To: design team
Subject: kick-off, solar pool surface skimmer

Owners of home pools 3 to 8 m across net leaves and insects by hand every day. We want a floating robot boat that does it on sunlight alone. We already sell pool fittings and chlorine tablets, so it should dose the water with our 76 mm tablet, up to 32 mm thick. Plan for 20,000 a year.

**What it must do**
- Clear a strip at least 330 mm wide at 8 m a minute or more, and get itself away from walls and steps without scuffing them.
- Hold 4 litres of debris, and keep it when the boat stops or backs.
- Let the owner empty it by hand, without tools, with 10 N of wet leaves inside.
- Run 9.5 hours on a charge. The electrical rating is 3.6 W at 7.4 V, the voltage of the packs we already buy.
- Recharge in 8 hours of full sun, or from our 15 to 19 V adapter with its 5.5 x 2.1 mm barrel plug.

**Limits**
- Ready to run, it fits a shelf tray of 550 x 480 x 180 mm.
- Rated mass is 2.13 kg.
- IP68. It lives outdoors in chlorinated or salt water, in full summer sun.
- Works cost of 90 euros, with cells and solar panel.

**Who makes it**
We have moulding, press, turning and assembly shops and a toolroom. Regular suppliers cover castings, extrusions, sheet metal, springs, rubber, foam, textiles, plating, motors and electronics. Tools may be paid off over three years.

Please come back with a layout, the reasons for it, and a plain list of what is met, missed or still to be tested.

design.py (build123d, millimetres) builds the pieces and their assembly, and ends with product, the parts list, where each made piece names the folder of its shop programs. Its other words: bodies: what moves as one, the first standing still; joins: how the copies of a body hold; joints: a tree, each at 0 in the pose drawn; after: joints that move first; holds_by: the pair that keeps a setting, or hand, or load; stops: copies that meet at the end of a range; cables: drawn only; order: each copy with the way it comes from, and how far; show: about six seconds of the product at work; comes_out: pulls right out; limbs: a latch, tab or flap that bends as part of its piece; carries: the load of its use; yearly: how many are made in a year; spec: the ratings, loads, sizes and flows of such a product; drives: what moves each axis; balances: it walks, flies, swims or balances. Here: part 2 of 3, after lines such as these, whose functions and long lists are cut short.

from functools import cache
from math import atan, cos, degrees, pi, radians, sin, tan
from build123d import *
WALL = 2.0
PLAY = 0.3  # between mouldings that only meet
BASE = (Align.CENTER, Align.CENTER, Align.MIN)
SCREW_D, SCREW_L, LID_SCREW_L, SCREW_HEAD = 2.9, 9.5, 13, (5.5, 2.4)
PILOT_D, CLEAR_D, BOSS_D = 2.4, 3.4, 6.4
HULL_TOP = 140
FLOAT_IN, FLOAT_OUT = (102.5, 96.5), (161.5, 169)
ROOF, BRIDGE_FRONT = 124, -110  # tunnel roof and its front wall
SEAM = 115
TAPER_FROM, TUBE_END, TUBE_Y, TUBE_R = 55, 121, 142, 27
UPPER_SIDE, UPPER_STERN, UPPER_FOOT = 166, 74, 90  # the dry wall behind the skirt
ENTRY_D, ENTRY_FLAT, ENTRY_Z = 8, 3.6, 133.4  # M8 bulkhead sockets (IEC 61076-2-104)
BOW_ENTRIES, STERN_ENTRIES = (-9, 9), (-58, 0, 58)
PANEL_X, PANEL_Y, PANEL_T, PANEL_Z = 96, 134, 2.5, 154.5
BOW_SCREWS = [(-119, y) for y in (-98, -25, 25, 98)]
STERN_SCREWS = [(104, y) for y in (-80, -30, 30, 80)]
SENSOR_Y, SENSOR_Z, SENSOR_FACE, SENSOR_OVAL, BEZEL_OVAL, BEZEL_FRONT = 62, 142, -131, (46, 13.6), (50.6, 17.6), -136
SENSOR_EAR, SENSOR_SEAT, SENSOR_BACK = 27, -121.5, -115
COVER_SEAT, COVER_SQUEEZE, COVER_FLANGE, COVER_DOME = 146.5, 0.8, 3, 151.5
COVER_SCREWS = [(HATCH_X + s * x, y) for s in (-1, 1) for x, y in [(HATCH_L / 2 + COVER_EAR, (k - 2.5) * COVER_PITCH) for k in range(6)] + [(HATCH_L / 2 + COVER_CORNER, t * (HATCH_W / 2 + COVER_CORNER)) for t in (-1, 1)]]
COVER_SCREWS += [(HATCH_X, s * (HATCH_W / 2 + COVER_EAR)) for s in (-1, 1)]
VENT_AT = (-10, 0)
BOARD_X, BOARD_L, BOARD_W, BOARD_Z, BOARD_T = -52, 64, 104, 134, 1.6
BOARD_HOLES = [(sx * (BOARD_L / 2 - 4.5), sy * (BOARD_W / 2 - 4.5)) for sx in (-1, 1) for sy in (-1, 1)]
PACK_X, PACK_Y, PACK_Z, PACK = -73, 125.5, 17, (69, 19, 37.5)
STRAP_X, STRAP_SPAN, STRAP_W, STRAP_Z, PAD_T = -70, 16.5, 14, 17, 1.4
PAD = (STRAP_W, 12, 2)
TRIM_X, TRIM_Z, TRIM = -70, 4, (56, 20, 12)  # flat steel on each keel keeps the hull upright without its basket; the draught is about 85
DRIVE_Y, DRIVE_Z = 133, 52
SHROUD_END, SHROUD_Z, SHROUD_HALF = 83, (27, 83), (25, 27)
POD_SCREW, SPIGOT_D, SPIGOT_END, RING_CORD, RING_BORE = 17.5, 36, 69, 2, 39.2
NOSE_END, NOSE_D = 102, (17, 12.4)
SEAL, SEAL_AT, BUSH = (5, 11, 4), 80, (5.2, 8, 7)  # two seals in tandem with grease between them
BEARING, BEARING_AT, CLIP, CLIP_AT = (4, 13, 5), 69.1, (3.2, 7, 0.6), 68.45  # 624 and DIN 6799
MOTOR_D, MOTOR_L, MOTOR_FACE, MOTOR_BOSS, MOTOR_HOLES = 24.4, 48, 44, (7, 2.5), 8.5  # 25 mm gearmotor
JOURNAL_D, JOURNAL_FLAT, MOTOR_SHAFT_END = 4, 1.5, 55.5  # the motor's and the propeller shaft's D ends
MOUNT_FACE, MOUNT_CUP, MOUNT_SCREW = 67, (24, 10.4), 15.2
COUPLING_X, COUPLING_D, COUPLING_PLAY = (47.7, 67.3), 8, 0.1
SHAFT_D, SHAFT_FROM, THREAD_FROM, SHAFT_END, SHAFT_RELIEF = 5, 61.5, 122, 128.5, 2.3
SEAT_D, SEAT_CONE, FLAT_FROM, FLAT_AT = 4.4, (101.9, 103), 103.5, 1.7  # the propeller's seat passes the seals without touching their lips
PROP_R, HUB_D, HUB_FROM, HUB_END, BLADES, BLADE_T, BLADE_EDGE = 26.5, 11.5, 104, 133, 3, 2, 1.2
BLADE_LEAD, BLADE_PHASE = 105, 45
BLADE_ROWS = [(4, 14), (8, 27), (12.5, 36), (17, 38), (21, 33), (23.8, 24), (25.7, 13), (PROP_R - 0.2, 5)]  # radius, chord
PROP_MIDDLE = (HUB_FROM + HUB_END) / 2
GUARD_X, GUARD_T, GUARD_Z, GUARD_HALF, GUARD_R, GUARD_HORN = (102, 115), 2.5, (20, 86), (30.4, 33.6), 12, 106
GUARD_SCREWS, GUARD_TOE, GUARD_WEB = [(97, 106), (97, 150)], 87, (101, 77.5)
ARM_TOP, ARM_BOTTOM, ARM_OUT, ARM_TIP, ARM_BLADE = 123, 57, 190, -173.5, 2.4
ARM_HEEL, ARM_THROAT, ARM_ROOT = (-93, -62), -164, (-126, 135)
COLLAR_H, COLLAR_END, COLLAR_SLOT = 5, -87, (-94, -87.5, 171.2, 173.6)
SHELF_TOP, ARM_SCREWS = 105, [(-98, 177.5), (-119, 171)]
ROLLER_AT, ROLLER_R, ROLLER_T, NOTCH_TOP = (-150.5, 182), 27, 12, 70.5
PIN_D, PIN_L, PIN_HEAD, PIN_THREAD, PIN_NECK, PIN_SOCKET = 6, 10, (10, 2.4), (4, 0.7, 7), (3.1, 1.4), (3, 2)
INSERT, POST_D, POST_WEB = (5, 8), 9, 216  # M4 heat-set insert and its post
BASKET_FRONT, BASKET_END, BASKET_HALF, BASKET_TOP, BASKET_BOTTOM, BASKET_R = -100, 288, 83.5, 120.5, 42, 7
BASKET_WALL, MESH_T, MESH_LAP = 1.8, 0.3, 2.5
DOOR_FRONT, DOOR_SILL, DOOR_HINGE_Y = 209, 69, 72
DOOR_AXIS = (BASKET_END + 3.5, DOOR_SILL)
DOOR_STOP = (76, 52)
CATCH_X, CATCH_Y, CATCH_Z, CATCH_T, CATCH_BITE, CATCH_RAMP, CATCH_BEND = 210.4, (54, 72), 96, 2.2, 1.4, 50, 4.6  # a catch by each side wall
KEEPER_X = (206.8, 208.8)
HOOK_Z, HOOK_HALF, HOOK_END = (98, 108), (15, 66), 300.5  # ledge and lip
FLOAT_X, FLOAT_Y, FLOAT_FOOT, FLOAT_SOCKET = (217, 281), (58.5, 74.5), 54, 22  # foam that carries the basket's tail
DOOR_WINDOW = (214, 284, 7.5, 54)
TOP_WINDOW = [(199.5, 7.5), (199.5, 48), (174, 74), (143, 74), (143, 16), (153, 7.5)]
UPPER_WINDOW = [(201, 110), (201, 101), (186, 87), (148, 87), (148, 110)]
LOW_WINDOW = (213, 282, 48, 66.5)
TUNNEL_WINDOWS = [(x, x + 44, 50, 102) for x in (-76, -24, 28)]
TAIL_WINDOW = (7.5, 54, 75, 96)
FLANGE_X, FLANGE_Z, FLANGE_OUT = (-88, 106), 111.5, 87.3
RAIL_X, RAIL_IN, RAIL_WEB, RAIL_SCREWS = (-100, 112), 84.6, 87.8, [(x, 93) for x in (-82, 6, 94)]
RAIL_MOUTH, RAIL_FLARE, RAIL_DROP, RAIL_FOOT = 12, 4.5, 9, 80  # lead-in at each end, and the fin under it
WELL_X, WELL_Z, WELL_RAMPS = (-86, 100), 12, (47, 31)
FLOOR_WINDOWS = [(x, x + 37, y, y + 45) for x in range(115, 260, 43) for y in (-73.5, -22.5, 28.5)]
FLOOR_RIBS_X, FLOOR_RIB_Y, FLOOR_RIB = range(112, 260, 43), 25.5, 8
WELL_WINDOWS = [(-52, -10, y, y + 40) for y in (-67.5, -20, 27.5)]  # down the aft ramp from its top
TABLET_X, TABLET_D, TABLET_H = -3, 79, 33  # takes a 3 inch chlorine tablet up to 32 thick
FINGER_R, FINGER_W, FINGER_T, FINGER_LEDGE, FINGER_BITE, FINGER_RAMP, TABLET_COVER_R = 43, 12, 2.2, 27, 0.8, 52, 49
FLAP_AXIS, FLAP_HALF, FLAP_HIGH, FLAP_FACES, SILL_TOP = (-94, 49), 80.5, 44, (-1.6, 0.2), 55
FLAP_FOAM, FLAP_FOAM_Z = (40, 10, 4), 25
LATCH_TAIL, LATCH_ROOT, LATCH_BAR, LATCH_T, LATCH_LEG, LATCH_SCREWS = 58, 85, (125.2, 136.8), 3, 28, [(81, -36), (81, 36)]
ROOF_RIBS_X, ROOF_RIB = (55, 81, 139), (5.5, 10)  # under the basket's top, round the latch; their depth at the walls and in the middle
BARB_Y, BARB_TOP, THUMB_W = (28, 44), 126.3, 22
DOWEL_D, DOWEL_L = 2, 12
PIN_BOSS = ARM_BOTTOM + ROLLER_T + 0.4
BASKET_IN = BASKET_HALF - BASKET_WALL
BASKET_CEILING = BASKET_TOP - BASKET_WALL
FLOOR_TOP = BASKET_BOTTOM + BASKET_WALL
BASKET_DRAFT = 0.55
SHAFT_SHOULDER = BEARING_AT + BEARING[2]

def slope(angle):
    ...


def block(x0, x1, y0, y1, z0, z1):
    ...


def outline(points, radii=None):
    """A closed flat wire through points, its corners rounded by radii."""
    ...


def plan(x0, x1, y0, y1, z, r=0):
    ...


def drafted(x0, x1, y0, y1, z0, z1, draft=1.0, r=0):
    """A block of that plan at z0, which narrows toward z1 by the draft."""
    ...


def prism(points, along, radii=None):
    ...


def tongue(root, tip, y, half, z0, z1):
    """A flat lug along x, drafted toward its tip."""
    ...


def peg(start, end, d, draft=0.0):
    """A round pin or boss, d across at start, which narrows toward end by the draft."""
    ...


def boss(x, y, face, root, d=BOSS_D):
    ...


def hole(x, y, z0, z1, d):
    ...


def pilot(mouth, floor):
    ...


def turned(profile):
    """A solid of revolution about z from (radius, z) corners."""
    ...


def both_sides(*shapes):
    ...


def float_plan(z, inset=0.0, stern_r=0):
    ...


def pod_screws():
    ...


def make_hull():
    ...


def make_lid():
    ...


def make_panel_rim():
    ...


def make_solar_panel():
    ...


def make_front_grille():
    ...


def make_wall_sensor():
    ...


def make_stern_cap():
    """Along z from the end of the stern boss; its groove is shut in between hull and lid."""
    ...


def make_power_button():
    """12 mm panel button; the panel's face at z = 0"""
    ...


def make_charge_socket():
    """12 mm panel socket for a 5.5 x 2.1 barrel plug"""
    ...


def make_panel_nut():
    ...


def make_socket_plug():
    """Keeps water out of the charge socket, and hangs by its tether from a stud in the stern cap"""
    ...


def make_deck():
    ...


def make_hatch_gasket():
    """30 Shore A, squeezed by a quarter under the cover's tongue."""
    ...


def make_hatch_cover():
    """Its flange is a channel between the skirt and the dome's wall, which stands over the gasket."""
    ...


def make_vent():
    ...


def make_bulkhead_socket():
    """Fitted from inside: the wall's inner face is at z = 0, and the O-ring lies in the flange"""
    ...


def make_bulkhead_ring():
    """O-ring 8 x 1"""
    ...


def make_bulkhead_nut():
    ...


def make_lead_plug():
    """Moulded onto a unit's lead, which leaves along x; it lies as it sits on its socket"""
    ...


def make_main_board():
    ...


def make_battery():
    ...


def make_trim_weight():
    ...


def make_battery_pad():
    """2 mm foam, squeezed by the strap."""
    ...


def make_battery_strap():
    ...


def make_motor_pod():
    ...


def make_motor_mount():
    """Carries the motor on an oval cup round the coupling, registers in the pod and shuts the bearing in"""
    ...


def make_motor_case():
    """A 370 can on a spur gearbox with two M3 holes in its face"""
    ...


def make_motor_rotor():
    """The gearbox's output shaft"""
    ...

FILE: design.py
def make_coupling():
    """Floats on both D ends, so that the motor may lie 0.3 off the shaft's line"""
    (fore, aft), r, middle = COUPLING_X, COUPLING_D / 2, sum(COUPLING_X) / 2

    def bore(z):
        play = COUPLING_PLAY / 2 + abs(z - middle) * slope(0.52)
        return (Face(Wire.make_circle(JOURNAL_D / 2 + play, Plane.XY.offset(z))) & block(-r, r, -r, JOURNAL_FLAT + play, 0, 100)).outer_wire()

    with BuildPart() as coupling:
        add(turned([(0, fore), (r - 0.15, fore), (r, middle), (r - 0.15, aft), (0, aft)]))
        add(Solid.make_loft([bore(z) for z in (fore, middle, aft)], ruled=True), mode=Mode.SUBTRACT)
        add([peg((0, 0, end), (0, 0, end + way * 0.9), JOURNAL_D + 1, 45) for end, way in ((fore, 1), (aft, -1))], mode=Mode.SUBTRACT)
    return coupling.part


def make_propeller_shaft():
    """A shoulder and a clip hold it in its bearing, which takes the thrust"""
    r, journal, seat, groove, relief = (d / 2 for d in (SHAFT_D, JOURNAL_D, SEAT_D, CLIP[0], SHAFT_RELIEF))
    with BuildPart() as shaft:
        add(turned([(0, SHAFT_FROM), (journal - 0.4, SHAFT_FROM), (journal, SHAFT_FROM + 0.4), (journal, CLIP_AT - 0.05), (groove, CLIP_AT - 0.05), (groove, CLIP_AT + CLIP[2]), (journal, CLIP_AT + CLIP[2]),
                    (journal, SHAFT_SHOULDER), (r, SHAFT_SHOULDER), (r, SEAT_CONE[0]), (seat, SEAT_CONE[1]), (seat, THREAD_FROM - 0.7), (seat - 0.2, THREAD_FROM - 0.5),
                    (relief, THREAD_FROM - 0.5), (relief, THREAD_FROM + 0.5), (1.5, THREAD_FROM + 0.5), (1.5, SHAFT_END - 0.4), (1.1, SHAFT_END), (0, SHAFT_END)]))
        add([block(-r, r, FLAT_AT, r + 1, FLAT_FROM, THREAD_FROM), block(-r, r, JOURNAL_FLAT, r + 1, SHAFT_FROM, COUPLING_X[1] + 0.2)], mode=Mode.SUBTRACT)
    return shaft.part


def bearing_ring(bore, outside):
    with BuildPart() as ring:
        with BuildSketch():
            Circle(outside / 2)
            Circle(bore / 2, mode=Mode.SUBTRACT)
        extrude(amount=BEARING[2])
    return ring.part


def make_bearing_inner_ring():
    return bearing_ring(BEARING[0], 6.9)


def make_bearing_outer_ring():
    return bearing_ring(7.4, BEARING[1])


def make_shaft_clip():
    with BuildPart() as clip:
        with BuildSketch():
            Circle(CLIP[1] / 2)
            Circle(CLIP[0] / 2, mode=Mode.SUBTRACT)
            Rectangle(CLIP[1], 2.7, align=(Align.MIN, Align.CENTER), mode=Mode.SUBTRACT)
        extrude(amount=CLIP[2])
    return clip.part


def make_lip_seal():
    """Its lip faces the water"""
    bore, outside, width = SEAL[0] / 2, SEAL[1] / 2, SEAL[2]
    with BuildPart() as seal:
        add(turned([(bore, 0), (outside + 0.1, 0), (outside + 0.1, width), (outside - 1, width), (outside - 1, 1.2), (bore + 1.2, 1.2), (bore + 1, width - 0.5), (bore - 0.1, width - 0.5), (bore - 0.1, width - 1.5)]))
    return seal.part


def make_shaft_bush():
    """Six crush ribs take the press, so that the bore keeps its size; the propeller shuts it in"""
    bore, outside, length = BUSH[0] / 2, BUSH[1] / 2 + 0.01, BUSH[2]
    rib = prism([(outside - 0.3, -0.3, 0), (outside + 0.12, -0.3, 0), (outside + 0.12, -0.3, -2.4), (outside - 0.3, -0.3, -4)], (0, 0.6, 0))
    with BuildPart() as bush:
        add(turned([(bore + 0.05, -length), (outside - 0.4, -length), (outside - 0.035, 0.5 - length), (outside, -3), (outside, 0), (5.6, 0), (5.6, 1.4), (bore + 0.3, 1.4), (bore - 0.025, 1.1)]))
        add([rib.rotate(Axis.Z, a) for a in range(0, 360, 60)])
    return bush.part


def make_pod_ring():
    """O-ring 36 x 2"""
    with BuildPart() as ring:
        Torus((SPIGOT_D + RING_CORD) / 2, RING_CORD / 2)
    return ring.part


def blade_angle(r):
    """From the propeller's plane: a true helix, eased near the hub."""
    return degrees(atan(BLADE_LEAD / (2 * pi * (r + 24 / r))))


def blade_places(hand):
    return [-90 + hand * BLADE_PHASE + 360 * k / BLADES for k in range(BLADES)]


def blade_chord(r, chord, hand):
    """From the middle of a section to its edge."""
    return Vector(0, cos(radians(blade_angle(r))), hand * sin(radians(blade_angle(r)))) * chord / 2


def blade_section(r, chord, hand):
    """Two arcs between blunt edges."""
    middle, half = Vector(r, 0, PROP_MIDDLE), blade_chord(r, chord, hand)
    edge, bulge = Vector(0, 0, BLADE_EDGE / 2), Vector(1, 0, 0).cross(half).normalized() * (BLADE_T - BLADE_EDGE) / 2 * min(1, chord / 20)
    arcs = [Edge.make_three_point_arc(middle + (edge - half) * s, middle + (edge + bulge) * s, middle + (edge + half) * s) for s in (1, -1)]
    return Wire([arcs[0], Edge.make_line(arcs[0] @ 1, arcs[1] @ 0), arcs[1], Edge.make_line(arcs[1] @ 1, arcs[0] @ 0)])


def propeller(hand):
    blade = Solid.make_loft([blade_section(*row, hand) for row in BLADE_ROWS])
    flat = prism([(-4, FLAT_AT + 0.02, THREAD_FROM), (-4, 4, THREAD_FROM), (-4, 4, HUB_FROM), (-4, FLAT_AT + 0.19, HUB_FROM)], (8, 0, 0))
    with BuildPart() as prop:
        add(turned([(0, HUB_FROM), (HUB_D / 2 - 0.2, HUB_FROM), (HUB_D / 2, PROP_MIDDLE), (HUB_D / 2 - 0.2, HUB_END), (0, HUB_END)]))
        add([blade.rotate(Axis.Z, a) for a in blade_places(hand)])
        add(peg((0, 0, THREAD_FROM - 0.5), (0, 0, HUB_FROM), SEAT_D + 0.04, -0.52).cut(flat), mode=Mode.SUBTRACT)  # seats on the shaft's shoulder
        add([hole(0, 0, THREAD_FROM - 1, HUB_END, 3.2), peg((0, 0, THREAD_FROM + 1.3), (0, 0, HUB_END), 8.4, -0.7)], mode=Mode.SUBTRACT)
    return prop.part


@cache
def make_port_propeller():
    return propeller(-1)


@cache
def make_starboard_propeller():
    return propeller(1)


def guard_loop(x, inset):
    low, top = GUARD_Z[0] + inset, GUARD_Z[1] - inset
    half = [h - inset for h in GUARD_HALF]
    return outline([(x, DRIVE_Y - half[0], low), (x, DRIVE_Y + half[0], low), (x, DRIVE_Y + half[1], top), (x, DRIVE_Y - half[1], top)], (GUARD_R - inset, GUARD_R - inset, 1.5 * (inset > 1), 1.5 * (inset > 1)))


@cache
def make_starboard_guard():
    (front, back), draft = GUARD_X, (GUARD_X[1] - GUARD_X[0]) * slope(0.6)
    lean = (GUARD_HALF[1] - GUARD_HALF[0]) / (GUARD_Z[1] - GUARD_Z[0])
    horn = lambda x, d: outline([(x, DRIVE_Y + GUARD_HALF[1] + (z - GUARD_Z[1]) * lean - t, z) for z, t in ((GUARD_Z[1] - 2, d), (GUARD_HORN, d), (GUARD_HORN, GUARD_T - d), (GUARD_Z[1] - 2, GUARD_T - d))])
    with BuildPart() as guard:
        add(Solid.make_loft([guard_loop(front, 0), guard_loop(back, -draft)], ruled=True))
        add(Solid.make_loft([guard_loop(front, GUARD_T), guard_loop(back, GUARD_T + draft)], ruled=True), mode=Mode.SUBTRACT)
        add(Solid.make_loft([horn(front, 0), horn(back, -draft)], ruled=True))
        # a knock goes through the outer leg's horn into the sponson, and through the inner leg's webbed ear into two pads
        (_, inner), (x, outer), under = *GUARD_SCREWS, GUARD_Z[1] - GUARD_T
        add([tongue(front, GUARD_TOE, inner - 0.7, 5.6, under, GUARD_Z[1]), tongue(front, GUARD_TOE, GUARD_WEB[0], 1, GUARD_WEB[1], under + 1), tongue(front, x - 5, outer, 5, under, GUARD_Z[1])])
        add([hole(*at, GUARD_Z[1] + 1, under - 1, CLEAR_D) for at in GUARD_SCREWS], mode=Mode.SUBTRACT)
    return guard.part


def make_port_guard():
    with BuildPart() as guard:
        add(make_starboard_guard())
        mirror(about=Plane.XZ, mode=Mode.REPLACE)
    return guard.part


# ---------------------------------------------------------------- arms and rollers


def arm_plan(z, inset=0.0):
    f = (ARM_TOP - z) / (ARM_TOP - ARM_BOTTOM)
    grow = (ARM_TOP - z) * slope(0.6) - inset
    heel, out = ARM_HEEL[0] + (ARM_HEEL[1] - ARM_HEEL[0]) * f - 1.4 * inset, ARM_OUT + grow
    root, inner = (ARM_ROOT[0] - 1.24 * grow, ARM_ROOT[1]), ARM_OUT - ARM_BLADE - grow
    rake = (ARM_THROAT - ARM_ROOT[0]) / (ARM_OUT - ARM_BLADE - ARM_ROOT[1])
    diagonal = lambda y: (root[0] + rake * (y - root[1]), y, z)
    aft = [(heel + 0.73 * inset, out, z), (heel + 0.73 * (ARM_OUT - 150), 150, z), (-105, 125, z), diagonal(125)]
    if inset:
        return outline(aft + [diagonal(out)], (8 - inset, 0, 0, 0, 0.6))
    return outline(aft + [diagonal(inner), (ARM_TIP - grow, inner, z), (ARM_TIP - grow, out, z)], (8, 0, 0, 0, 14, 0.6, 1.6 + grow))


@cache
def arm_body(inset=0.0):
    return Solid.make_loft([arm_plan(ARM_BOTTOM - bool(inset), inset), arm_plan(ARM_TOP - inset, inset)], ruled=True)


def round_bow(gap, z0=40, z1=135):
    return Solid.make_loft([float_plan(z0, -gap), float_plan(z1, -gap)], ruled=True)


def roller_notch(lift=0.0):
    x, y = ROLLER_AT
    return [peg((x, y, NOTCH_TOP + lift), (x, y, 50), 2 * (ROLLER_R + 1.2 + lift), -2), block(-190, x - 5, 160, 200, 50, NOTCH_TOP + lift)]


@cache
def make_starboard_arm():
    x, y = ROLLER_AT
    with BuildPart() as arm:
        add(arm_body())
        add(prism([(ARM_TIP - 2, 180, ARM_TOP + 1), (ARM_TIP - 2, 180, ARM_TOP - 6), (ARM_TIP + 6, 180, ARM_TOP - 6), (ARM_TIP + 6, 180, ARM_TOP + 1)], (0, 20, 0))
            .cut(prism([(ARM_TIP - 0.06, 170, ARM_TOP), (ARM_TIP - 0.4, 170, 90), (ARM_TIP + 30, 170, 90), (ARM_TIP + 30, 170, ARM_TOP)], (0, 40, 0), (4.5, 0, 0, 0))), mode=Mode.SUBTRACT)
        collar = Solid.make_loft([float_plan(ARM_TOP - 1, -PLAY - 2.4), float_plan(ARM_TOP + COLLAR_H, -PLAY - 1.8)], ruled=True)
        add(collar & drafted(-140, COLLAR_END, 142, 180, ARM_TOP - 1, ARM_TOP + COLLAR_H))
        add(arm_body(WALL), mode=Mode.SUBTRACT)
        add([round_bow(PLAY), *roller_notch()], mode=Mode.SUBTRACT)
        add(drafted(*COLLAR_SLOT, ARM_TOP - WALL - 0.1, ARM_TOP + COLLAR_H, -1), mode=Mode.SUBTRACT)
        # webbed post for the roller's insert, and bosses for the two screws
        add(peg((x, y, PIN_BOSS), (x, y, ARM_TOP - 1), POST_D, -0.55))
        add(drafted(x - 1.1, x + 1.1, y + 3, ARM_OUT - 0.6, ARM_TOP - 1, NOTCH_TOP + 6, 0.55))
        add(drafted(3, 7.4, -3, 3, ARM_TOP - 1, NOTCH_TOP, 0.55).rotate(Axis.Z, POST_WEB).moved(Pos(x, y, 0)) & arm_body(WALL / 2))
        add(turned([(0, PIN_BOSS), (INSERT[0] / 2, PIN_BOSS), (INSERT[0] / 2, PIN_BOSS + INSERT[1]), (INSERT[0] / 2 - 0.1, PIN_BOSS + INSERT[1] + 1), (INSERT[0] / 2 - 0.48, ARM_TOP - WALL - 1.5), (0, ARM_TOP - WALL - 1.5)]).moved(Pos(x, y, 0)), mode=Mode.SUBTRACT)
        add([boss(*at, SHELF_TOP, ARM_TOP - 1) for at in ARM_SCREWS])
        add([pilot((*at, SHELF_TOP), (*at, ARM_TOP - WALL)) for at in ARM_SCREWS], mode=Mode.SUBTRACT)
    return arm.part


def make_port_arm():
    with BuildPart() as arm:
        add(make_starboard_arm())
        mirror(about=Plane.XZ, mode=Mode.REPLACE)
    return arm.part


def make_guide_roller():
    with BuildPart() as roller:
        add(turned([(0, 0), (ROLLER_R - 0.2, 0), (ROLLER_R, ROLLER_T / 2), (ROLLER_R - 0.2, ROLLER_T), (0, ROLLER_T)]))
        fillet(roller.edges().group_by(Axis.Z)[-1], 2.5)
        fillet(roller.edges().group_by(Axis.Z)[0], 2)
        add(peg((0, 0, 0), (0, 0, ROLLER_T - WALL), 2 * ROLLER_R - 5.8, 1), mode=Mode.SUBTRACT)  # hollow below
        add(boss(0, 0, PIN_BOSS - PIN_L - ARM_BOTTOM, ROLLER_T - 1, PIN_HEAD[0]))
        add([drafted(4, ROLLER_R - 2, -0.65, 0.65, ROLLER_T - 1.5, 3).rotate(Axis.Z, a) for a in range(0, 360, 60)])
        add(peg((0, 0, ROLLER_T), (0, 0, 0), PIN_D + 0.2, -0.55), mode=Mode.SUBTRACT)
    return roller.part


def pin_profile(shank, neck=True):
    r, (head, high), tip = PIN_D / 2, PIN_HEAD, PIN_L + PIN_THREAD[2]
    relief = [(PIN_NECK[0] / 2, PIN_L), (PIN_NECK[0] / 2, PIN_L + PIN_NECK[1]), (shank / 2, PIN_L + PIN_NECK[1])] if neck else [(shank / 2, PIN_L)]
    return [(0, -high), (head / 2 - 0.4, -high), (head / 2, 0.4 - high), (head / 2, 0), (r, 0), (r, PIN_L), *relief, (shank / 2, tip - 0.4), (shank / 2 - 0.4, tip), (0, tip)]


def make_roller_pin():
    """A shoulder screw, fitted with thread lock; the roller lies on its head at z = 0"""
    with BuildPart() as pin:
        add(turned(pin_profile(PIN_THREAD[0])))
        with BuildSketch(Plane.XY.offset(-PIN_HEAD[1])):
            RegularPolygon(PIN_SOCKET[0] / 2, 6, major_radius=False)
        extrude(amount=PIN_SOCKET[1], mode=Mode.SUBTRACT)
    return pin.part


def make_roller_insert():
    """Melted into its post, so that it leaves no hoop stress"""
    with BuildPart() as insert:
        add(turned([(PIN_THREAD[0] / 2, 0), (PIN_THREAD[0] / 2, -INSERT[1]), (INSERT[0] / 2, -INSERT[1]), (INSERT[0] / 2, 0)]))
    return insert.part


# ---------------------------------------------------------------- basket


def basket_half(z, inset=0.0):
    return BASKET_HALF - inset + (BASKET_TOP - z) * slope(BASKET_DRAFT)


def basket_stern(z, inset=0.0):
    return BASKET_END - inset + (DOOR_SILL - z) * slope(BASKET_DRAFT)


def basket_body(inset=0.0, low=FLOOR_TOP, front=BASKET_FRONT):
    top = BASKET_TOP - inset
    tunnel = prism([(front, -basket_half(low, inset), low), (front, basket_half(low, inset), low), (front, basket_half(top, inset), top), (front, -basket_half(top, inset), top)], (500, 0, 0), (0, 0, BASKET_R - inset, BASKET_R - inset))
    start = lambda z: front + (z - low) * slope(BASKET_DRAFT)
    return tunnel & prism([(start(0), -99, 0), (basket_stern(0, inset), -99, 0), (basket_stern(130, inset), -99, 130), (start(130), -99, 130)], (0, 198, 0))


def basket_room(inset=BASKET_WALL):
    return basket_body(inset, FLOOR_TOP - 1, BASKET_FRONT - 5)


def door_space(gap=0.0):
    """Above the sill and abaft the seam."""
    return prism([(DOOR_FRONT + gap + 0.3, -99, DOOR_SILL + gap), (300, -99, DOOR_SILL + gap), (300, -99, 130), (DOOR_FRONT + gap - 0.3, -99, 130)], (0, 198, 0))


def corners(x0, x1, y0, y1):
    return [(x0, y0), (x1, y0), (x1, y1), (x0, y1)]


def top_opening(points):
    return prism([(x, y, BASKET_CEILING - 3) for x, y in points], (0, 0, 6), [1] * len(points))


def side_opening(points):
    return prism([(x, BASKET_IN - 2, z) for x, z in points], (0, 6, 0), [1] * len(points))


def top_mesh_outline():
    return corners(TOP_WINDOW[3][0] - MESH_LAP, TOP_WINDOW[0][0] + MESH_LAP, -TOP_WINDOW[3][1] - MESH_LAP, TOP_WINDOW[3][1] + MESH_LAP)


def door_mesh_outline():
    return corners(DOOR_WINDOW[0] - MESH_LAP, DOOR_WINDOW[1] + 1.6, -DOOR_WINDOW[3] - MESH_LAP, DOOR_WINDOW[3] + MESH_LAP)


def tail_mesh_outline():
    return corners(-TAIL_WINDOW[1] - MESH_LAP, TAIL_WINDOW[1] + MESH_LAP, TAIL_WINDOW[2] - MESH_LAP, TAIL_WINDOW[3] + MESH_LAP)


def side_mesh_outline():
    front, low, top, step = TUNNEL_WINDOWS[0][0] - MESH_LAP, LOW_WINDOW[2] - 2, UPPER_WINDOW[0][1] + MESH_LAP, UPPER_WINDOW[0][0] + MESH_LAP
    return [(front, low), (LOW_WINDOW[1] + 2, low), (LOW_WINDOW[1] + 2, LOW_WINDOW[3] + 2), (step, LOW_WINDOW[3] + 2), (step, top), (front, top)]


def around(windows):
    return corners(min(w[0] for w in windows) - MESH_LAP, max(w[1] for w in windows) + MESH_LAP, min(w[2] for w in windows) - MESH_LAP, max(w[3] for w in windows) + MESH_LAP)


def mesh(points):
    """Polypropylene cloth: 20 mesh in the top and the door, 40 mesh in the sides and the floor. The weave is drawn as a sheet"""
    with BuildPart() as cloth:
        with BuildSketch():
            add(Face(outline(points, [1] * len(points))))
        extrude(amount=MESH_T, dir=(0, 0, 1))
    return cloth.part


def make_top_mesh():
    return mesh(top_mesh_outline())


def make_door_mesh():
    return mesh(door_mesh_outline())


def make_tail_mesh():
    return mesh(tail_mesh_outline())


def make_side_mesh():
    return mesh(side_mesh_outline())


def make_floor_mesh():
    return mesh(around(FLOOR_WINDOWS))


def make_well_mesh():
    return mesh(around(WELL_WINDOWS))


# Each cloth is heat-welded round its windows to the inner face of its frame
ON_CEILING = Location((0, 0, BASKET_CEILING - MESH_T))
ON_SIDES = [Location((0, MESH_T - basket_half(0, BASKET_WALL), 0), (90 - BASKET_DRAFT, 0, 0)), Location((0, basket_half(0, BASKET_WALL), 0), (90 + BASKET_DRAFT, 0, 0))]
ON_TAIL = Plane((basket_stern(0, BASKET_WALL) - MESH_T, 0, 0), x_dir=(0, 1, 0), z_dir=(1, 0, slope(BASKET_DRAFT))).location
ON_FLOOR = Location((0, 0, FLOOR_TOP))
ON_WELL = Location((WELL_X[1] - BASKET_WALL / sin(radians(WELL_RAMPS[1])), 0, FLOOR_TOP), (0, -WELL_RAMPS[1], 0))


def hinge_lug(y0, y1, side):
    """A lug round the door's axis, on the wall above (1) or below (-1) it"""
    x, z = DOOR_AXIS
    points = [(x - 2.9, z - side * 2.9), (x + 3.5, z - side * 2.9), (x + 3.5, z + side * 8), (x - 4.2, z + side * 8), (x - 4.2, z + side * 1.2), (x - 2.9, z + side * 1.2)]
    return prism([(u, y0, v) for u, v in points], (0, y1 - y0, 0), (2.6, 3.2, 0, 0, 0, 0))


def latch_openings():
    x0, x1 = LATCH_BAR[0] - 0.8, LATCH_BAR[1] + 0.8
    return [corners(x0, x1, -THUMB_W / 2 - 0.6, THUMB_W / 2 + 0.6)] + [corners(x0, x1, *sorted((s * (BARB_Y[0] - 0.6), s * (BARB_Y[1] + 0.6)))) for s in (-1, 1)]


def catch_profile():
    """A door catch, from the root of its front face round the barb, whose top is a ramp that a pull cams back"""
    knee, keeper = CATCH_X - 0.22, KEEPER_X[1] - 0.22
    ramp = lambda x: (x, CATCH_Z - 0.05 + (x - keeper) / slope(CATCH_RAMP))
    tip, low = ramp(keeper - CATCH_BITE)
    return [(CATCH_X, BASKET_CEILING), ramp(knee), (tip, low), (tip, low - 0.5), (knee, low - 4), (CATCH_X + CATCH_T - 0.28, low - 4), (CATCH_X + CATCH_T, BASKET_CEILING)]


@cache
def make_basket_frame():
    with BuildPart() as frame:
        add(basket_body())
        add(both_sides(block(*FLANGE_X, BASKET_IN + 0.5, FLANGE_OUT, FLANGE_Z, FLANGE_Z + BASKET_WALL)))
        add([basket_room(), door_space()], mode=Mode.SUBTRACT)
        add(both_sides(top_opening(TOP_WINDOW), side_opening(UPPER_WINDOW), *[side_opening(corners(*w)) for w in (LOW_WINDOW, *TUNNEL_WINDOWS)]), mode=Mode.SUBTRACT)
        add([top_opening(points) for points in latch_openings()] + [hole(*at, BASKET_CEILING - 1, BASKET_TOP + 1, CLEAR_D) for at in LATCH_SCREWS], mode=Mode.SUBTRACT)
        add(both_sides(hinge_lug(DOOR_HINGE_Y - 4.4, DOOR_HINGE_Y, -1)))
        add(both_sides(drafted(BASKET_END - 0.5, BASKET_END + 7.1, DOOR_STOP[0] - 0.8, DOOR_STOP[0] + 0.8, FLOOR_TOP, DOOR_STOP[1], 0.6)))  # the open door rests on these
        add(both_sides(drafted(*KEEPER_X, CATCH_Y[0] - 1, 90, BASKET_CEILING + 0.5, CATCH_Z, 0.55) & basket_body(BASKET_WALL / 2)))  # keepers of the door's catches
        # ribs that keep the top stiff under the latch
        (first, middle, last), beside, (edge, deep) = ROOF_RIBS_X, BARB_Y[1] + 1.6, ROOF_RIB
        belly = prism([(0, y, z) for s in (-1, 1) for y, z in [(s * 90, 125), (s * 90, BASKET_CEILING - edge), (s * 80, BASKET_CEILING - edge), (s * 55, BASKET_CEILING - deep)][::-s]], (200, 0, 0)) & basket_body(BASKET_WALL / 2)
        ribs = [(x - 0.7, x + 0.7, -90, 90) for x in (first, last)]
        ribs += [rib for s in (-1, 1) for rib in ((first, last, s * beside - 0.7, s * beside + 0.7), (middle - 0.7, middle + 0.7, *sorted((s * beside, s * 90))))]
        add([drafted(*rib, BASKET_CEILING + 0.5, BASKET_CEILING - deep, 0.55) & belly for rib in ribs])
        add([peg((x, -99, z), (x, 99, z), d) for (x, z), d in ((DOOR_AXIS, DOWEL_D - 0.06), (FLAP_AXIS, DOWEL_D + 0.3))], mode=Mode.SUBTRACT)
    return frame.part


@cache
def make_basket_door():
    (y0, y1, z0, z1), (ledge, lip) = TAIL_WINDOW, HOOK_Z
    with BuildPart() as door:
        add(basket_body() & door_space(PLAY))
        add(basket_room(), mode=Mode.SUBTRACT)
        add(both_sides(top_opening(corners(*DOOR_WINDOW)), block(DOOR_FRONT - 1, CATCH_X, *CATCH_Y, BASKET_CEILING - 1, BASKET_TOP + 1)), mode=Mode.SUBTRACT)
        add(both_sides(prism([(BASKET_END - 4, y, z) for y, z in corners(y0, y1, z0, z1)], (6, 0, 0), [1] * 4)), mode=Mode.SUBTRACT)
        add(both_sides(prism([(x, 0, z) for x, z in catch_profile()], (0, 90, 0)) & drafted(DOOR_FRONT - 5, DOOR_FRONT + 6, CATCH_Y[0] + 1, CATCH_Y[1] - 1, BASKET_CEILING, CATCH_Z - 6, 0.6)))
        # a ledge across the tail, with a lip for two fingers
        half = [(HOOK_END, HOOK_HALF[0] + 3), (BASKET_END + 3, HOOK_HALF[1]), (BASKET_END - 1, HOOK_HALF[1] + 0.5)]
        add(prism([(x, y, ledge) for x, y in half] + [(x, -y, ledge) for x, y in reversed(half)], (0, 0, 2.4)) & tongue(BASKET_END - 1, HOOK_END + 1, 0, 80, ledge, ledge + 2.4))
        add(drafted(HOOK_END - 2.2, HOOK_END, -HOOK_HALF[0], HOOK_HALF[0], ledge + 1.2, lip, 1, 0.8))
        # sockets of the floats, and ribs from the hinges past the stops
        (fore, aft), (inner, outer), root, mouth = FLOAT_X, FLOAT_Y, BASKET_CEILING + 0.5, BASKET_CEILING - FLOAT_SOCKET
        socket = drafted(fore - 1.2, aft + 1.2, inner - 1.2, outer + 1.2, root, mouth, 0.55).cut(drafted(fore + 0.4, aft - 0.4, inner + 0.4, outer - 0.4, root, mouth, -0.55))
        add(both_sides(socket))
        add(both_sides(drafted(BASKET_END - 11, BASKET_END - 0.9, DOOR_STOP[0] - 1.15, DOOR_STOP[0] + 1.15, BASKET_CEILING + 0.5, DOOR_SILL + PLAY, 0.6)))
        add(both_sides(hinge_lug(DOOR_HINGE_Y + PLAY, DOOR_HINGE_Y + 4.4, 1)))
        add(peg((DOOR_AXIS[0], -99, DOOR_AXIS[1]), (DOOR_AXIS[0], 99, DOOR_AXIS[1]), DOWEL_D + 0.3), mode=Mode.SUBTRACT)
    return door.part


def make_tail_float():
    """Closed-cell foam across the waterline: the basket carries its own weight and steadies the boat in pitch"""
    with BuildPart() as foam:
        Box(FLOAT_X[1] - FLOAT_X[0], FLOAT_Y[1] - FLOAT_Y[0], BASKET_CEILING - FLOAT_FOOT, align=BASE)
    return foam.part


def well_body(inset):
    """Ramped fore and aft, so that the catch slides out toward the door."""
    def section(z):
        fore, aft = (((FLOOR_TOP - z) * cos(radians(a)) + inset) / sin(radians(a)) for a in WELL_RAMPS)
        half = BASKET_IN - 2 - inset - (FLOOR_TOP - z) * slope(2)
        return plan(WELL_X[0] + fore, WELL_X[1] - aft, -half, half, z, 6 - inset)

    return Solid.make_loft([section(FLOOR_TOP), section(WELL_Z + inset)], ruled=True)


def cage_body(inset):
    """The tablet's dome in the well, open below."""
    r, top = TABLET_D / 2 + BASKET_WALL - inset, WELL_Z + TABLET_H + BASKET_WALL - inset
    return peg((TABLET_X, 0, top), (TABLET_X, 0, WELL_Z), 2 * r, -0.8)


def tablet_slots(z0, z1):
    rows = [(y, min(((TABLET_D / 2 - 7) ** 2 - y * y) ** 0.5, 29)) for y in range(-24, 25, 6)]
    return [block(TABLET_X + s * 2, TABLET_X + s * reach, y - 1, y + 1, z0, z1) for y, reach in rows for s in (-1, 1)]


def round_tablet(shape, angles):
    return [shape.rotate(Axis.Z, a).moved(Pos(TABLET_X, 0, 0)) for a in angles]


@cache
def make_basket_floor():
    """A lattice astern, and ahead a well with the chlorine tablet's cage, which is filled from outside"""
    half, bed, top = basket_half(FLOOR_TOP), WELL_Z + BASKET_WALL, WELL_Z + TABLET_H
    with BuildPart() as floor:
        add([block(BASKET_FRONT, basket_stern(FLOOR_TOP), -half, half, BASKET_BOTTOM, FLOOR_TOP), well_body(0)])
        add(both_sides(drafted(WELL_X[1] - 18, BASKET_END - 5, FLOOR_RIB_Y - 0.8, FLOOR_RIB_Y + 0.8, BASKET_BOTTOM, BASKET_BOTTOM - FLOOR_RIB, 0.8)))
        add(well_body(BASKET_WALL), mode=Mode.SUBTRACT)
        # sill that the flap shuts on, rests that it opens on, and lips that locate the frame for welding
        x, z = FLAP_AXIS
        add(drafted(x + FLAP_FACES[0] - 1.95, x + FLAP_FACES[0] - 0.05, 12 - FLAP_HALF, FLAP_HALF - 12, FLOOR_TOP, SILL_TOP, 0.6))
        add(both_sides(drafted(x + 28, x + 36, FLAP_HALF - 2, FLAP_HALF - 0.4, FLOOR_TOP, z - FLAP_FACES[1] - 0.05)))
        lip = half - BASKET_WALL - 0.15
        add([drafted(x - 12, x + 12, *sorted((s * lip, s * (lip - 1.2))), FLOOR_TOP, FLOOR_TOP + 2) for x in (90, 140, 190) for s in (-1, 1)])
        add(drafted(basket_stern(FLOOR_TOP, BASKET_WALL) - 1.35, basket_stern(FLOOR_TOP, BASKET_WALL) - 0.15, -60, 60, FLOOR_TOP, FLOOR_TOP + 2))
        # ribs under the lattice, deepest in the middle
        keel = BASKET_BOTTOM - FLOOR_RIB
        belly = prism([(0, y, z) for y, z in ((-half + 2, BASKET_BOTTOM), (-40, keel), (40, keel), (half - 2, BASKET_BOTTOM))], (BASKET_END, 0, 0))
        add([drafted(x - 0.8, x + 0.8, -half, half, BASKET_BOTTOM, keel, 0.8) & belly for x in FLOOR_RIBS_X])
        # slotted cage, with two ledges and two slots for the fingers of its cover
        add([cage_body(0), *round_tablet(drafted(TABLET_D / 2, FINGER_R + 0.15, -FINGER_W / 2, FINGER_W / 2, bed, FINGER_LEDGE, 0.65), (90, 270))])
        add([cage_body(BASKET_WALL), *round_tablet(block(FINGER_R + 0.15, FINGER_R + FINGER_T + 1.9, -FINGER_W / 2 - 0.7, FINGER_W / 2 + 0.7, WELL_Z - 1, bed + 1), (90, 270))], mode=Mode.SUBTRACT)
        add(tablet_slots(top - 1, top + 3), mode=Mode.SUBTRACT)
        add([prism([(x, y, BASKET_BOTTOM - 1) for x, y in corners(*w)], (0, 0, 3.2), [4] * 4) for w in FLOOR_WINDOWS], mode=Mode.SUBTRACT)
        ramp = lambda along, y: tuple((ON_WELL * Pos(along, y, 0)).position + (0, 0, 0.5))
        add([prism([ramp(*at) for at in corners(*w)], (0, 0, -3.2), [4] * 4) for w in WELL_WINDOWS], mode=Mode.SUBTRACT)
    return floor.part


def finger_window(z0, z1):
    return round_tablet(block(FINGER_R - 1.6, FINGER_R + 0.25, -FINGER_W / 2 - 0.2, FINGER_W / 2 + 0.2, z0, z1), (90, 270))


def make_tablet_cover():
    """Lies under the basket; two ramped fingers hold it, and a pull on its rib frees it"""
    low, r, face, barb = WELL_Z - BASKET_WALL, TABLET_D / 2, FINGER_R + 0.25, FINGER_LEDGE + FINGER_BITE / slope(FINGER_RAMP)
    finger = [(face, low), (face + FINGER_T + 0.2, low), (face + FINGER_T - 0.2, barb + 3.4), (face, barb + 3.4), (FINGER_R - FINGER_BITE, barb + 0.4), (FINGER_R - FINGER_BITE, barb), (face + 0.15, FINGER_LEDGE - 0.4 / slope(FINGER_RAMP))]
    with BuildPart() as cover:
        add(round_tablet(turned([(0, low), (TABLET_COVER_R, low), (TABLET_COVER_R, WELL_Z), (r + 0.25, WELL_Z), (r, WELL_Z + 2.5), (r - 1.1, WELL_Z + 2.5), (r - 1.2, WELL_Z), (0, WELL_Z)]), [0]))
        add(round_tablet(prism([(u, -10, v) for u, v in finger], (0, 20, 0)) & drafted(0, 60, -FINGER_W / 2, FINGER_W / 2, low, barb + 4, 0.6), (90, 270)))
        add(drafted(TABLET_X - 1, TABLET_X + 1, -30, 30, low + 0.5, low - 9))
        add([*tablet_slots(low - 0.1, WELL_Z + 0.1), *finger_window(low - 1, WELL_Z + 0.1)], mode=Mode.SUBTRACT)
    return cover.part


ON_FLAP = Location((FLAP_FACES[1], 0, FLAP_FOAM_Z), (0, 90, 0))


def make_flap():
    """A floating weir, hinged at its foot: inflow ducks it so that the surface runs over it; at rest it rises, and backing shuts it"""
    end = basket_half(FLAP_AXIS[1], BASKET_WALL) - 0.4
    with BuildPart() as flap:
        add(block(*FLAP_FACES, -FLAP_HALF, FLAP_HALF, 0, FLAP_HIGH))
        # a rim that grips the float
        long, wide, thick = FLAP_FOAM
        pocket = lambda grow, draft: drafted(-wide / 2 - grow, wide / 2 + grow, -long / 2 - grow, long / 2 + grow, 0, thick, draft).moved(ON_FLAP)
        add(pocket(1, 1))
        add(pocket(-0.3, -0.6), mode=Mode.SUBTRACT)
        add(peg((0, -FLAP_HALF, 0), (0, FLAP_HALF, 0), 3))
        add(both_sides(peg((0, end, 0), (0, FLAP_HALF - 11, 0), 5)))
        add(both_sides(peg((0, end, 0), (0, FLAP_HALF - 9, 0), DOWEL_D - 0.06)), mode=Mode.SUBTRACT)
    return flap.part


def make_flap_float():
    """Closed-cell foam, under water in every position"""
    with BuildPart() as foam:
        Box(FLAP_FOAM[1], FLAP_FOAM[0], FLAP_FOAM[2], align=BASE)
    return foam.part


def make_basket_latch():
    """A thumb on its pad draws both barbs out of the hull's loops; its two leaves lie under the basket's top"""
    low, (x0, x1) = BASKET_CEILING - LATCH_T, LATCH_BAR
    half = [(x0, BARB_Y[1] - LATCH_LEG), (LATCH_TAIL, BARB_Y[1] - LATCH_LEG), (LATCH_TAIL, BARB_Y[1]), (x1, BARB_Y[1])]
    with BuildPart() as latch:
        add(prism([(x, y, low) for x, y in half] + [(x, -y, low) for x, y in reversed(half)], (0, 0, LATCH_T), (4, 3, 3, 0, 0, 3, 3, 4)))
        add(drafted(x0, x1, -THUMB_W / 2, THUMB_W / 2, BASKET_CEILING, BARB_TOP, 1.5, 2))
        add(drafted(x0 + 2, x1 - 2, 2 - THUMB_W / 2, THUMB_W / 2 - 2, low, BARB_TOP - 2, 1.5, 1), mode=Mode.SUBTRACT)
        ramp = [(x0, BASKET_CEILING), (x1, BASKET_CEILING), (x1 - 0.1, BARB_TOP), (x1 - 1.8, BARB_TOP), (x0 + 0.1, BASKET_TOP + 1)]
        for k in range(3):
            y = BARB_Y[0] + 1 + k * (BARB_Y[1] - BARB_Y[0] - 2) / 2
            add(both_sides(prism([(x, y - 2, z) for x, z in ramp], (0, 4, 0)) & drafted(x0 - 1, x1 + 1, y - 1, y + 1, BASKET_CEILING, BARB_TOP)))
        add([boss(*at, BASKET_CEILING - 9, low, 5.6) for at in LATCH_SCREWS])
        add([pilot((*at, BASKET_CEILING), (*at, BASKET_CEILING - 9)) for at in LATCH_SCREWS], mode=Mode.SUBTRACT)
    return latch.part

def rail_stations():
    """Along the rail: x, how far its web flares out, and how far its lip has fallen."""
    half = (RAIL_X[1] - RAIL_X[0]) / 2
    end = [(half - 2 * RAIL_MOUTH, 0, 0), (half - RAIL_MOUTH, 0, RAIL_DROP / 2), (half, RAIL_FLARE, RAIL_DROP)]
    return [(-x, flare, drop) for x, flare, drop in reversed(end)] + end


def rail_web(z, flare):
    return RAIL_WEB + flare + (z - FLANGE_Z) * slope(0.7)


def make_basket_rail():
    """About the middle of its length. Each end is a funnel, and a fin below it stops a basket that is started under the lip"""
    half, edge, web = (RAIL_X[1] - RAIL_X[0]) / 2, FLOAT_IN[1] - 0.1, 1.8

    def section(x, flare, drop):
        top, low, under = FLANGE_Z - drop, FLANGE_Z - drop - WALL, ROOF - WALL
        points = [(RAIL_IN + flare, low), (rail_web(low, flare) + web, low), (rail_web(under, flare) + web, under), (edge, under), (edge, ROOF), (rail_web(ROOF, flare), ROOF), (rail_web(top, flare), top), (RAIL_IN + flare, top)]
        return outline([(x, y, z) for y, z in points])

    def fin(z):
        d, lean = (FLANGE_Z - RAIL_DROP - z) * slope(0.55), RAIL_FLARE / RAIL_MOUTH
        face = lambda x: RAIL_IN + 0.1 + (x - half + RAIL_MOUTH) * lean
        fore, aft = half - RAIL_MOUTH + d, half - 0.25 - d
        return outline([(fore, face(fore) + d, z), (aft, face(aft) + d, z), (aft, edge - 0.3 - d, z), (half - 2 + d, edge - 0.3 - d, z), (half - 2 + d, face(half - 2 + d) + 2 - d, z), (fore, face(fore) + 2 - d, z)])

    above_lip = Solid.make_loft([outline([(x, 70, 130), (x, rail_web(130, flare) + 0.9, 130), (x, rail_web(FLANGE_Z - drop - 1, flare) + 0.9, FLANGE_Z - drop - 1), (x, 70, FLANGE_Z - drop - 1)]) for x, flare, drop in rail_stations()], ruled=True)
    stop = Solid.make_loft([fin(RAIL_FOOT), fin(ROOF - 1)], ruled=True).cut(above_lip)
    with BuildPart() as rail:
        add(Solid.make_loft([section(*station) for station in rail_stations()], ruled=True))
        add([stop, stop.mirror(Plane.YZ)])
        add([hole(x - sum(RAIL_X) / 2, y, ROOF - 3, ROOF + 1, CLEAR_D) for x, y in RAIL_SCREWS], mode=Mode.SUBTRACT)
    return rail.part


# ---------------------------------------------------------------- standard parts


def make_screw(length=SCREW_L):
    (head, high), r = SCREW_HEAD, SCREW_D / 2
    with BuildPart() as screw:
        add(turned([(0, -length), (0.3, -length), (r, 2.3 - length), (r, 0), (head / 2, 0), (head / 2, 1.4), (1.8, high), (0, high)]))
        with Locations((0, 0, high)):
            Box(3, 0.7, 2.6, mode=Mode.SUBTRACT)
            Box(0.7, 3, 2.6, mode=Mode.SUBTRACT)
    return screw.part


def make_motor_screw():
    """Fitted with thread lock"""
    with BuildPart() as screw:
        add(turned([(0, -5), (1.15, -5), (1.5, -4.65), (1.5, 0), (2.8, 0), (2.8, 1.1), (1.6, 2.4), (0, 2.4)]))
    return screw.part


def make_propeller_nut():
    with BuildPart() as nut:
        with BuildSketch():
            RegularPolygon(2.75, 6, major_radius=False)
        extrude(amount=2.4)
        Cylinder(2.6, 4, align=BASE)
        Cylinder(1.5, 4, align=BASE, mode=Mode.SUBTRACT)
    return nut.part


def make_dowel():
    """Three grooves raise ridges along its leading half"""
    r = DOWEL_D / 2
    ridge = prism([(r - 0.2, -0.15, 0.6), (r + 0.07, -0.15, 1.6), (r + 0.07, -0.15, 4), (r - 0.2, -0.15, DOWEL_L / 2)], (0, 0.3, 0))
    with BuildPart() as dowel:
        Cylinder(DOWEL_D / 2, DOWEL_L, align=BASE)
        chamfer(dowel.edges().filter_by(GeomType.CIRCLE), 0.2)
        add([ridge.rotate(Axis.Z, a) for a in (0, 120, 240)])
    return dowel.part


# ---------------------------------------------------------------- places

SIDES = (-1, 1)  # port, starboard
HANDS = {-1: "port", 1: "starboard"}
UP, DOWN, AFT, FORE = [0, 0, 1], [0, 0, -1], [1, 0, 0], [-1, 0, 0]


def facing(at, way):
    """A piece's place with its z along way; its y is up where way runs fore or aft."""
    return Plane(tuple(at), x_dir=(1, 0, 0) if way[0] == 0 else (0, way[0], 0), z_dir=tuple(way)).location


def on_drive(side):
    return facing((0, side * DRIVE_Y, DRIVE_Z), AFT)


def on_stern(side, x=0.0):
    return facing((TUBE_END + x, side * TUBE_Y, SEAM), AFT)


def at_entry(way, y, out=0.0):
    """On the inner face of the bow (-1) or stern (1) wall, which leans by its draft; z points out of the dry room."""
    lean = 0.02 if way < 0 else slope(0.55)
    x = BRIDGE_FRONT + WALL + lean * (HULL_TOP - ENTRY_Z) if way < 0 else UPPER_STERN - 1.3 * WALL + lean * (ENTRY_Z - UPPER_FOOT)
    return facing((x, y, ENTRY_Z), (way, 0, -lean)) * Pos(0, 0, out)


def plug_at(way, y):
    """Its lead points outboard."""
    return at_entry(way, y) * Rot(0, 0, 0 if way * (y or 1) > 0 else 180)


ENTRY_WALL = {-1: WALL, 1: 1.3 * WALL - 2 * slope(0.55) * (ENTRY_Z - 5.5 - UPPER_FOOT)}  # under the nut
SIGNAL_ENTRIES = [(-1, y) for y in BOW_ENTRIES] + [(1, STERN_ENTRIES[0])]  # both sensors, the button
SUPPLY_ENTRIES = [(1, y) for y in STERN_ENTRIES[1:]]  # the laminate, the charge socket
ENTRIES = SIGNAL_ENTRIES + SUPPLY_ENTRIES


def copies(name, first, last=None):
    return [f"{name}-{k}" for k in (range(first, last + 1) if last else range(1, first + 1))]


if __name__ == "__main__":
    screw, motor_screw, dowel, insert, tail_float = make_screw(), make_motor_screw(), make_dowel(), make_roller_insert(), make_tail_float()
    entry, entry_ring, entry_nut, lead_plug = make_bulkhead_socket(), make_bulkhead_ring(), make_bulkhead_nut(), make_lead_plug()
    coupling, inner_ring, outer_ring, clip = make_coupling(), make_bearing_inner_ring(), make_bearing_outer_ring(), make_shaft_clip()
    cap, panel_nut, sensor, rail, side_mesh = make_stern_cap(), make_panel_nut(), make_wall_sensor(), make_basket_rail(), make_side_mesh()
    battery, pad, strap, roller, pin = make_battery(), make_battery_pad(), make_battery_strap(), make_guide_roller(), make_roller_pin()
    pod, mount, case, rotor, shaft = make_motor_pod(), make_motor_mount(), make_motor_case(), make_motor_rotor(), make_propeller_shaft()
    seal, bush, ring, nut = make_lip_seal(), make_shaft_bush(), make_pod_ring(), make_propeller_nut()
    lid_screw, weight, here = make_screw(LID_SCREW_L), make_trim_weight(), Location((0, 0, 0))
    assembly = Compound(children=[
        here * make_hull(),  # Hull-1
        *[Location((TRIM_X, s * PACK_Y, TRIM_Z)) * weight for s in SIDES],  # Trim weight
        here * make_deck(),  # Deck-1
        here * make_hatch_gasket(),  # Hatch gasket-1
        here * make_hatch_cover(),  # Hatch cover-1
        Location((*VENT_AT, COVER_DOME)) * make_vent(),  # Vent membrane-1
        *[at_entry(*at) * entry for at in SIGNAL_ENTRIES],  # Signal socket
        *[at_entry(*at) * entry for at in SUPPLY_ENTRIES],  # Supply socket
        *[at_entry(*at, -0.375) * entry_ring for at in ENTRIES],  # Bulkhead O-ring
        *[at_entry(way, y, ENTRY_WALL[way]) * entry_nut for way, y in ENTRIES],  # Bulkhead nut
        *[plug_at(*at) * lead_plug for at in SIGNAL_ENTRIES],  # Signal plug
        *[plug_at(*at) * lead_plug for at in SUPPLY_ENTRIES],  # Supply plug
        Location((BOARD_X, 0, BOARD_Z)) * make_main_board(),  # Main board-1
        *[Location((PACK_X, s * PACK_Y, PACK_Z)) * battery for s in SIDES],  # Battery
        *[Location((STRAP_X, s * PACK_Y, PACK_Z + PACK[2] + PAD_T - PAD[2])) * pad for s in SIDES],  # Battery pad
        *[Location((STRAP_X, s * PACK_Y, STRAP_Z)) * strap for s in SIDES],  # Battery strap
        here * make_lid(),  # Lid-1
        Location((0, 0, PANEL_Z)) * make_solar_panel(),  # Solar panel-1
        here * make_panel_rim(),  # Panel rim-1
        here * make_front_grille(),  # Front grille-1
        *[Location((0, s * SENSOR_Y, 0)) * sensor for s in SIDES],  # Wall sensor
        *[on_stern(s) * cap for s in SIDES],  # Stern cap
        on_stern(-1, 2.1) * make_power_button(),  # Power button-1
        on_stern(1, 2.1) * make_charge_socket(),  # Charge socket-1
        on_stern(1, 2.1) * make_socket_plug(),  # Socket plug-1
        *[on_stern(s, -2.4) * panel_nut for s in SIDES],  # Panel nut
        *[on_drive(s) * pod for s in SIDES],  # Motor pod
        *[on_drive(s) * mount for s in SIDES],  # Motor mount
        *[on_drive(s) * case for s in SIDES],  # Motor case
        *[on_drive(s) * rotor for s in SIDES],  # Motor rotor
        *[on_drive(s) * shaft for s in SIDES],  # Propeller shaft
        *[on_drive(s) * coupling for s in SIDES],  # Coupling
        *[on_drive(s) * Pos(0, 0, BEARING_AT) * inner_ring for s in SIDES],  # Bearing inner ring
        *[on_drive(s) * Pos(0, 0, BEARING_AT) * outer_ring for s in SIDES],  # Bearing outer ring
        *[on_drive(s) * Pos(0, 0, CLIP_AT) * clip for s in SIDES],  # Shaft clip
        *[on_drive(s) * Pos(0, 0, SEAL_AT + k * SEAL[2]) * seal for s in SIDES for k in (1, 0)],  # Lip seal
        *[on_drive(s) * Pos(0, 0, NOSE_END) * bush for s in SIDES],  # Shaft bush
        *[on_drive(s) * Pos(0, 0, 75.5) * ring for s in SIDES],  # Pod O-ring
        on_drive(-1) * make_port_propeller(),  # Port propeller-1
        on_drive(1) * make_starboard_propeller(),  # Starboard propeller-1
        *[on_drive(s) * Pos(0, 0, THREAD_FROM + 1.3) * nut for s in SIDES],  # Propeller nut
        here * make_port_guard(),  # Port guard-1
        here * make_starboard_guard(),  # Starboard guard-1
        here * make_port_arm(),  # Port arm-1
        here * make_starboard_arm(),  # Starboard arm-1
        *[Location((ROLLER_AT[0], s * ROLLER_AT[1], ARM_BOTTOM)) * roller for s in SIDES],  # Guide roller
        *[facing((ROLLER_AT[0], s * ROLLER_AT[1], PIN_BOSS), DOWN) * insert for s in SIDES],  # Roller insert
        *[Location((ROLLER_AT[0], s * ROLLER_AT[1], PIN_BOSS - PIN_L)) * pin for s in SIDES],  # Roller pin
        *[Location((sum(RAIL_X) / 2, 0, 0), (0, 0, 90 - 90 * s)) * rail for s in SIDES],  # Basket rail
        here * make_basket_frame(),  # Basket frame-1
        here * make_basket_floor(),  # Basket floor-1
        here * make_basket_door(),  # Basket door-1
        here * make_basket_latch(),  # Basket latch-1
        here * make_tablet_cover(),  # Tablet cover-1
        Location((FLAP_AXIS[0], 0, FLAP_AXIS[1])) * make_flap(),  # Flap-1
        Location((FLAP_AXIS[0], 0, FLAP_AXIS[1])) * ON_FLAP * make_flap_float(),  # Flap float-1
        *[Location((sum(FLOAT_X) / 2, s * sum(FLOAT_Y) / 2, FLOAT_FOOT)) * tail_float for s in SIDES],  # Tail float
        ON_CEILING * make_top_mesh(),  # Top mesh-1
        *[at * side_mesh for at in ON_SIDES],  # Side mesh
        ON_CEILING * make_door_mesh(),  # Door mesh-1
        ON_TAIL * make_tail_mesh(),  # Tail mesh-1
        ON_FLOOR * make_floor_mesh(),  # Floor mesh-1
        ON_WELL * make_well_mesh(),  # Well mesh-1
        *[facing((DOOR_AXIS[0], s * (DOOR_HINGE_Y - 6), DOOR_AXIS[1]), (0, s, 0)) * dowel for s in SIDES],  # Door pin
        *[facing((FLAP_AXIS[0], s * (basket_half(FLAP_AXIS[1]) - DOWEL_L), FLAP_AXIS[1]), (0, s, 0)) * dowel for s in SIDES],  # Flap pin
        *[Location((x, y, COVER_SEAT + COVER_FLANGE)) * screw for x, y in COVER_SCREWS],  # Cover screw
        *[facing((x, y, HULL_TOP - WALL), DOWN) * lid_screw for x, y in BOW_SCREWS],  # Lid screw
        *[facing((x, y, HULL_TOP), DOWN) * lid_screw for x, y in STERN_SCREWS],  # Lid screw
        *[Location((BOARD_X + x, y, BOARD_Z + BOARD_T)) * screw for x, y in BOARD_HOLES],  # Board screw
        *[Location((STRAP_X, s * PACK_Y + t * STRAP_SPAN, STRAP_Z + WALL)) * screw for s in SIDES for t in SIDES],  # Strap screw
        *[facing((SENSOR_SEAT + WALL, s * SENSOR_Y + t * SENSOR_EAR, SENSOR_Z), AFT) * screw for s in SIDES for t in SIDES],  # Sensor screw
        *[on_drive(s) * Pos(x, y, SHROUD_END + WALL) * screw for s in SIDES for x, y in pod_screws()],  # Pod screw
        *[on_drive(s) * facing((0, t * MOUNT_SCREW, MOUNT_FACE), DOWN) * screw for s in SIDES for t in SIDES],  # Mount screw
        *[on_drive(s) * Pos(t * MOTOR_HOLES, 0, MOTOR_FACE + WALL) * motor_screw for s in SIDES for t in SIDES],  # Motor screw
        *[facing((x, s * y, GUARD_Z[1] - GUARD_T), DOWN) * screw for s in SIDES for x, y in GUARD_SCREWS],  # Guard screw
        *[facing((x, s * y, SHELF_TOP - 3), DOWN) * screw for s in SIDES for x, y in ARM_SCREWS],  # Arm screw
        *[facing((x, s * y, ROOF - WALL), DOWN) * screw for s in SIDES for x, y in RAIL_SCREWS],  # Rail screw
        *[Location((x, y, BASKET_TOP)) * screw for x, y in LATCH_SCREWS],  # Latch screw
    ])


# ---------------------------------------------------------------- the product

SATIN, GLOSS, CLOTH = "#1b1c1e plastic", "#0c0c0e plastic", "#c3cad0 fabric"
MOTOR = "brushed DC gear motor 25GA-370, 7.4 V 3 W, 4.4:1, 20 mN m rated, 49 mN m an ampere, 4.5 ohm, with suppression capacitors"
POLES = {"Signal": 4, "Supply": 3}


def made(name, material, finish, **more):
    return {name: {"folder": name.lower().replace(" ", "_"), "material": material, "finish": finish, **more}}


def thread(male, d, pitch, start, end):
    return {"male": male, "d": d, "pitch": pitch, "from": list(start), "to": list(end)}


def put(names, way=None, travel=20):
    return {"put": [names] if isinstance(names, str) else names, **({"from": way, "travel": travel} if way else {})}


def catches(bend):
    return {f"{HANDS[s]} door catch": bend for s in SIDES}


def entry_steps():
    """Each socket goes in from inside before the deck is welded."""
    sockets = copies("Signal socket", len(SIGNAL_ENTRIES)) + copies("Supply socket", len(SUPPLY_ENTRIES))
    return [step for k, (socket, (way, _)) in enumerate(zip(sockets, ENTRIES), 1) for step in (
        {"group": f"entry {k}", "steps": [put(socket), put(f"Bulkhead O-ring-{k}", [way, 0, 0], 12)]}, put(f"@entry {k}", [-way, 0, 0], 14), put(f"Bulkhead nut-{k}", [way, 0, 0], 10))]


def drive_steps(s):
    k, name = SIDES.index(s) + 1, HANDS[s]
    shaft = [put(f"Propeller shaft-{k}"), put([f"Bearing inner ring-{k}", f"Bearing outer ring-{k}"], FORE, 15), put(f"Shaft clip-{k}", [0, -1, 0], 10), put(f"Coupling-{k}", FORE, 10)]
    motor = [put([f"Motor case-{k}", f"Motor rotor-{k}"]), put(f"Motor mount-{k}", AFT, 15), put(copies("Motor screw", 2 * k - 1, 2 * k), AFT, 30)]
    return [{"group": f"{name} shaft", "steps": shaft}, {"group": f"{name} motor", "steps": motor},
            {"group": f"{name} drive", "steps": [put(f"Motor pod-{k}"), *[put(seal, FORE, 25) for seal in copies("Lip seal", 2 * k - 1, 2 * k)], put(f"Shaft bush-{k}", AFT, 12), put(f"Pod O-ring-{k}", FORE, 12),
                                                 put(f"@{name} shaft", FORE, 65), put(f"@{name} motor", FORE, 30), put(copies("Mount screw", 2 * k - 1, 2 * k), FORE, 85)]},
            put(f"@{name} drive", AFT, 130), put(copies("Pod screw", 4 * k - 3, 4 * k), AFT, 12)]


def battery_steps(s):
    k = SIDES.index(s) + 1
    return [{"put": [f"Battery-{k}"], "path": [[0, 0, 40], [26, 0, 0], [0, 0, 100]]},
            {"group": f"{HANDS[s]} strap", "steps": [put(f"Battery strap-{k}"), put(f"Battery pad-{k}", DOWN, 35)]},
            {"put": [f"@{HANDS[s]} strap"], "path": [[0, 0, 60], [10, -2 * s, 0], [0, 0, 85]]}, put(copies("Strap screw", 2 * k - 1, 2 * k), UP, 140)]
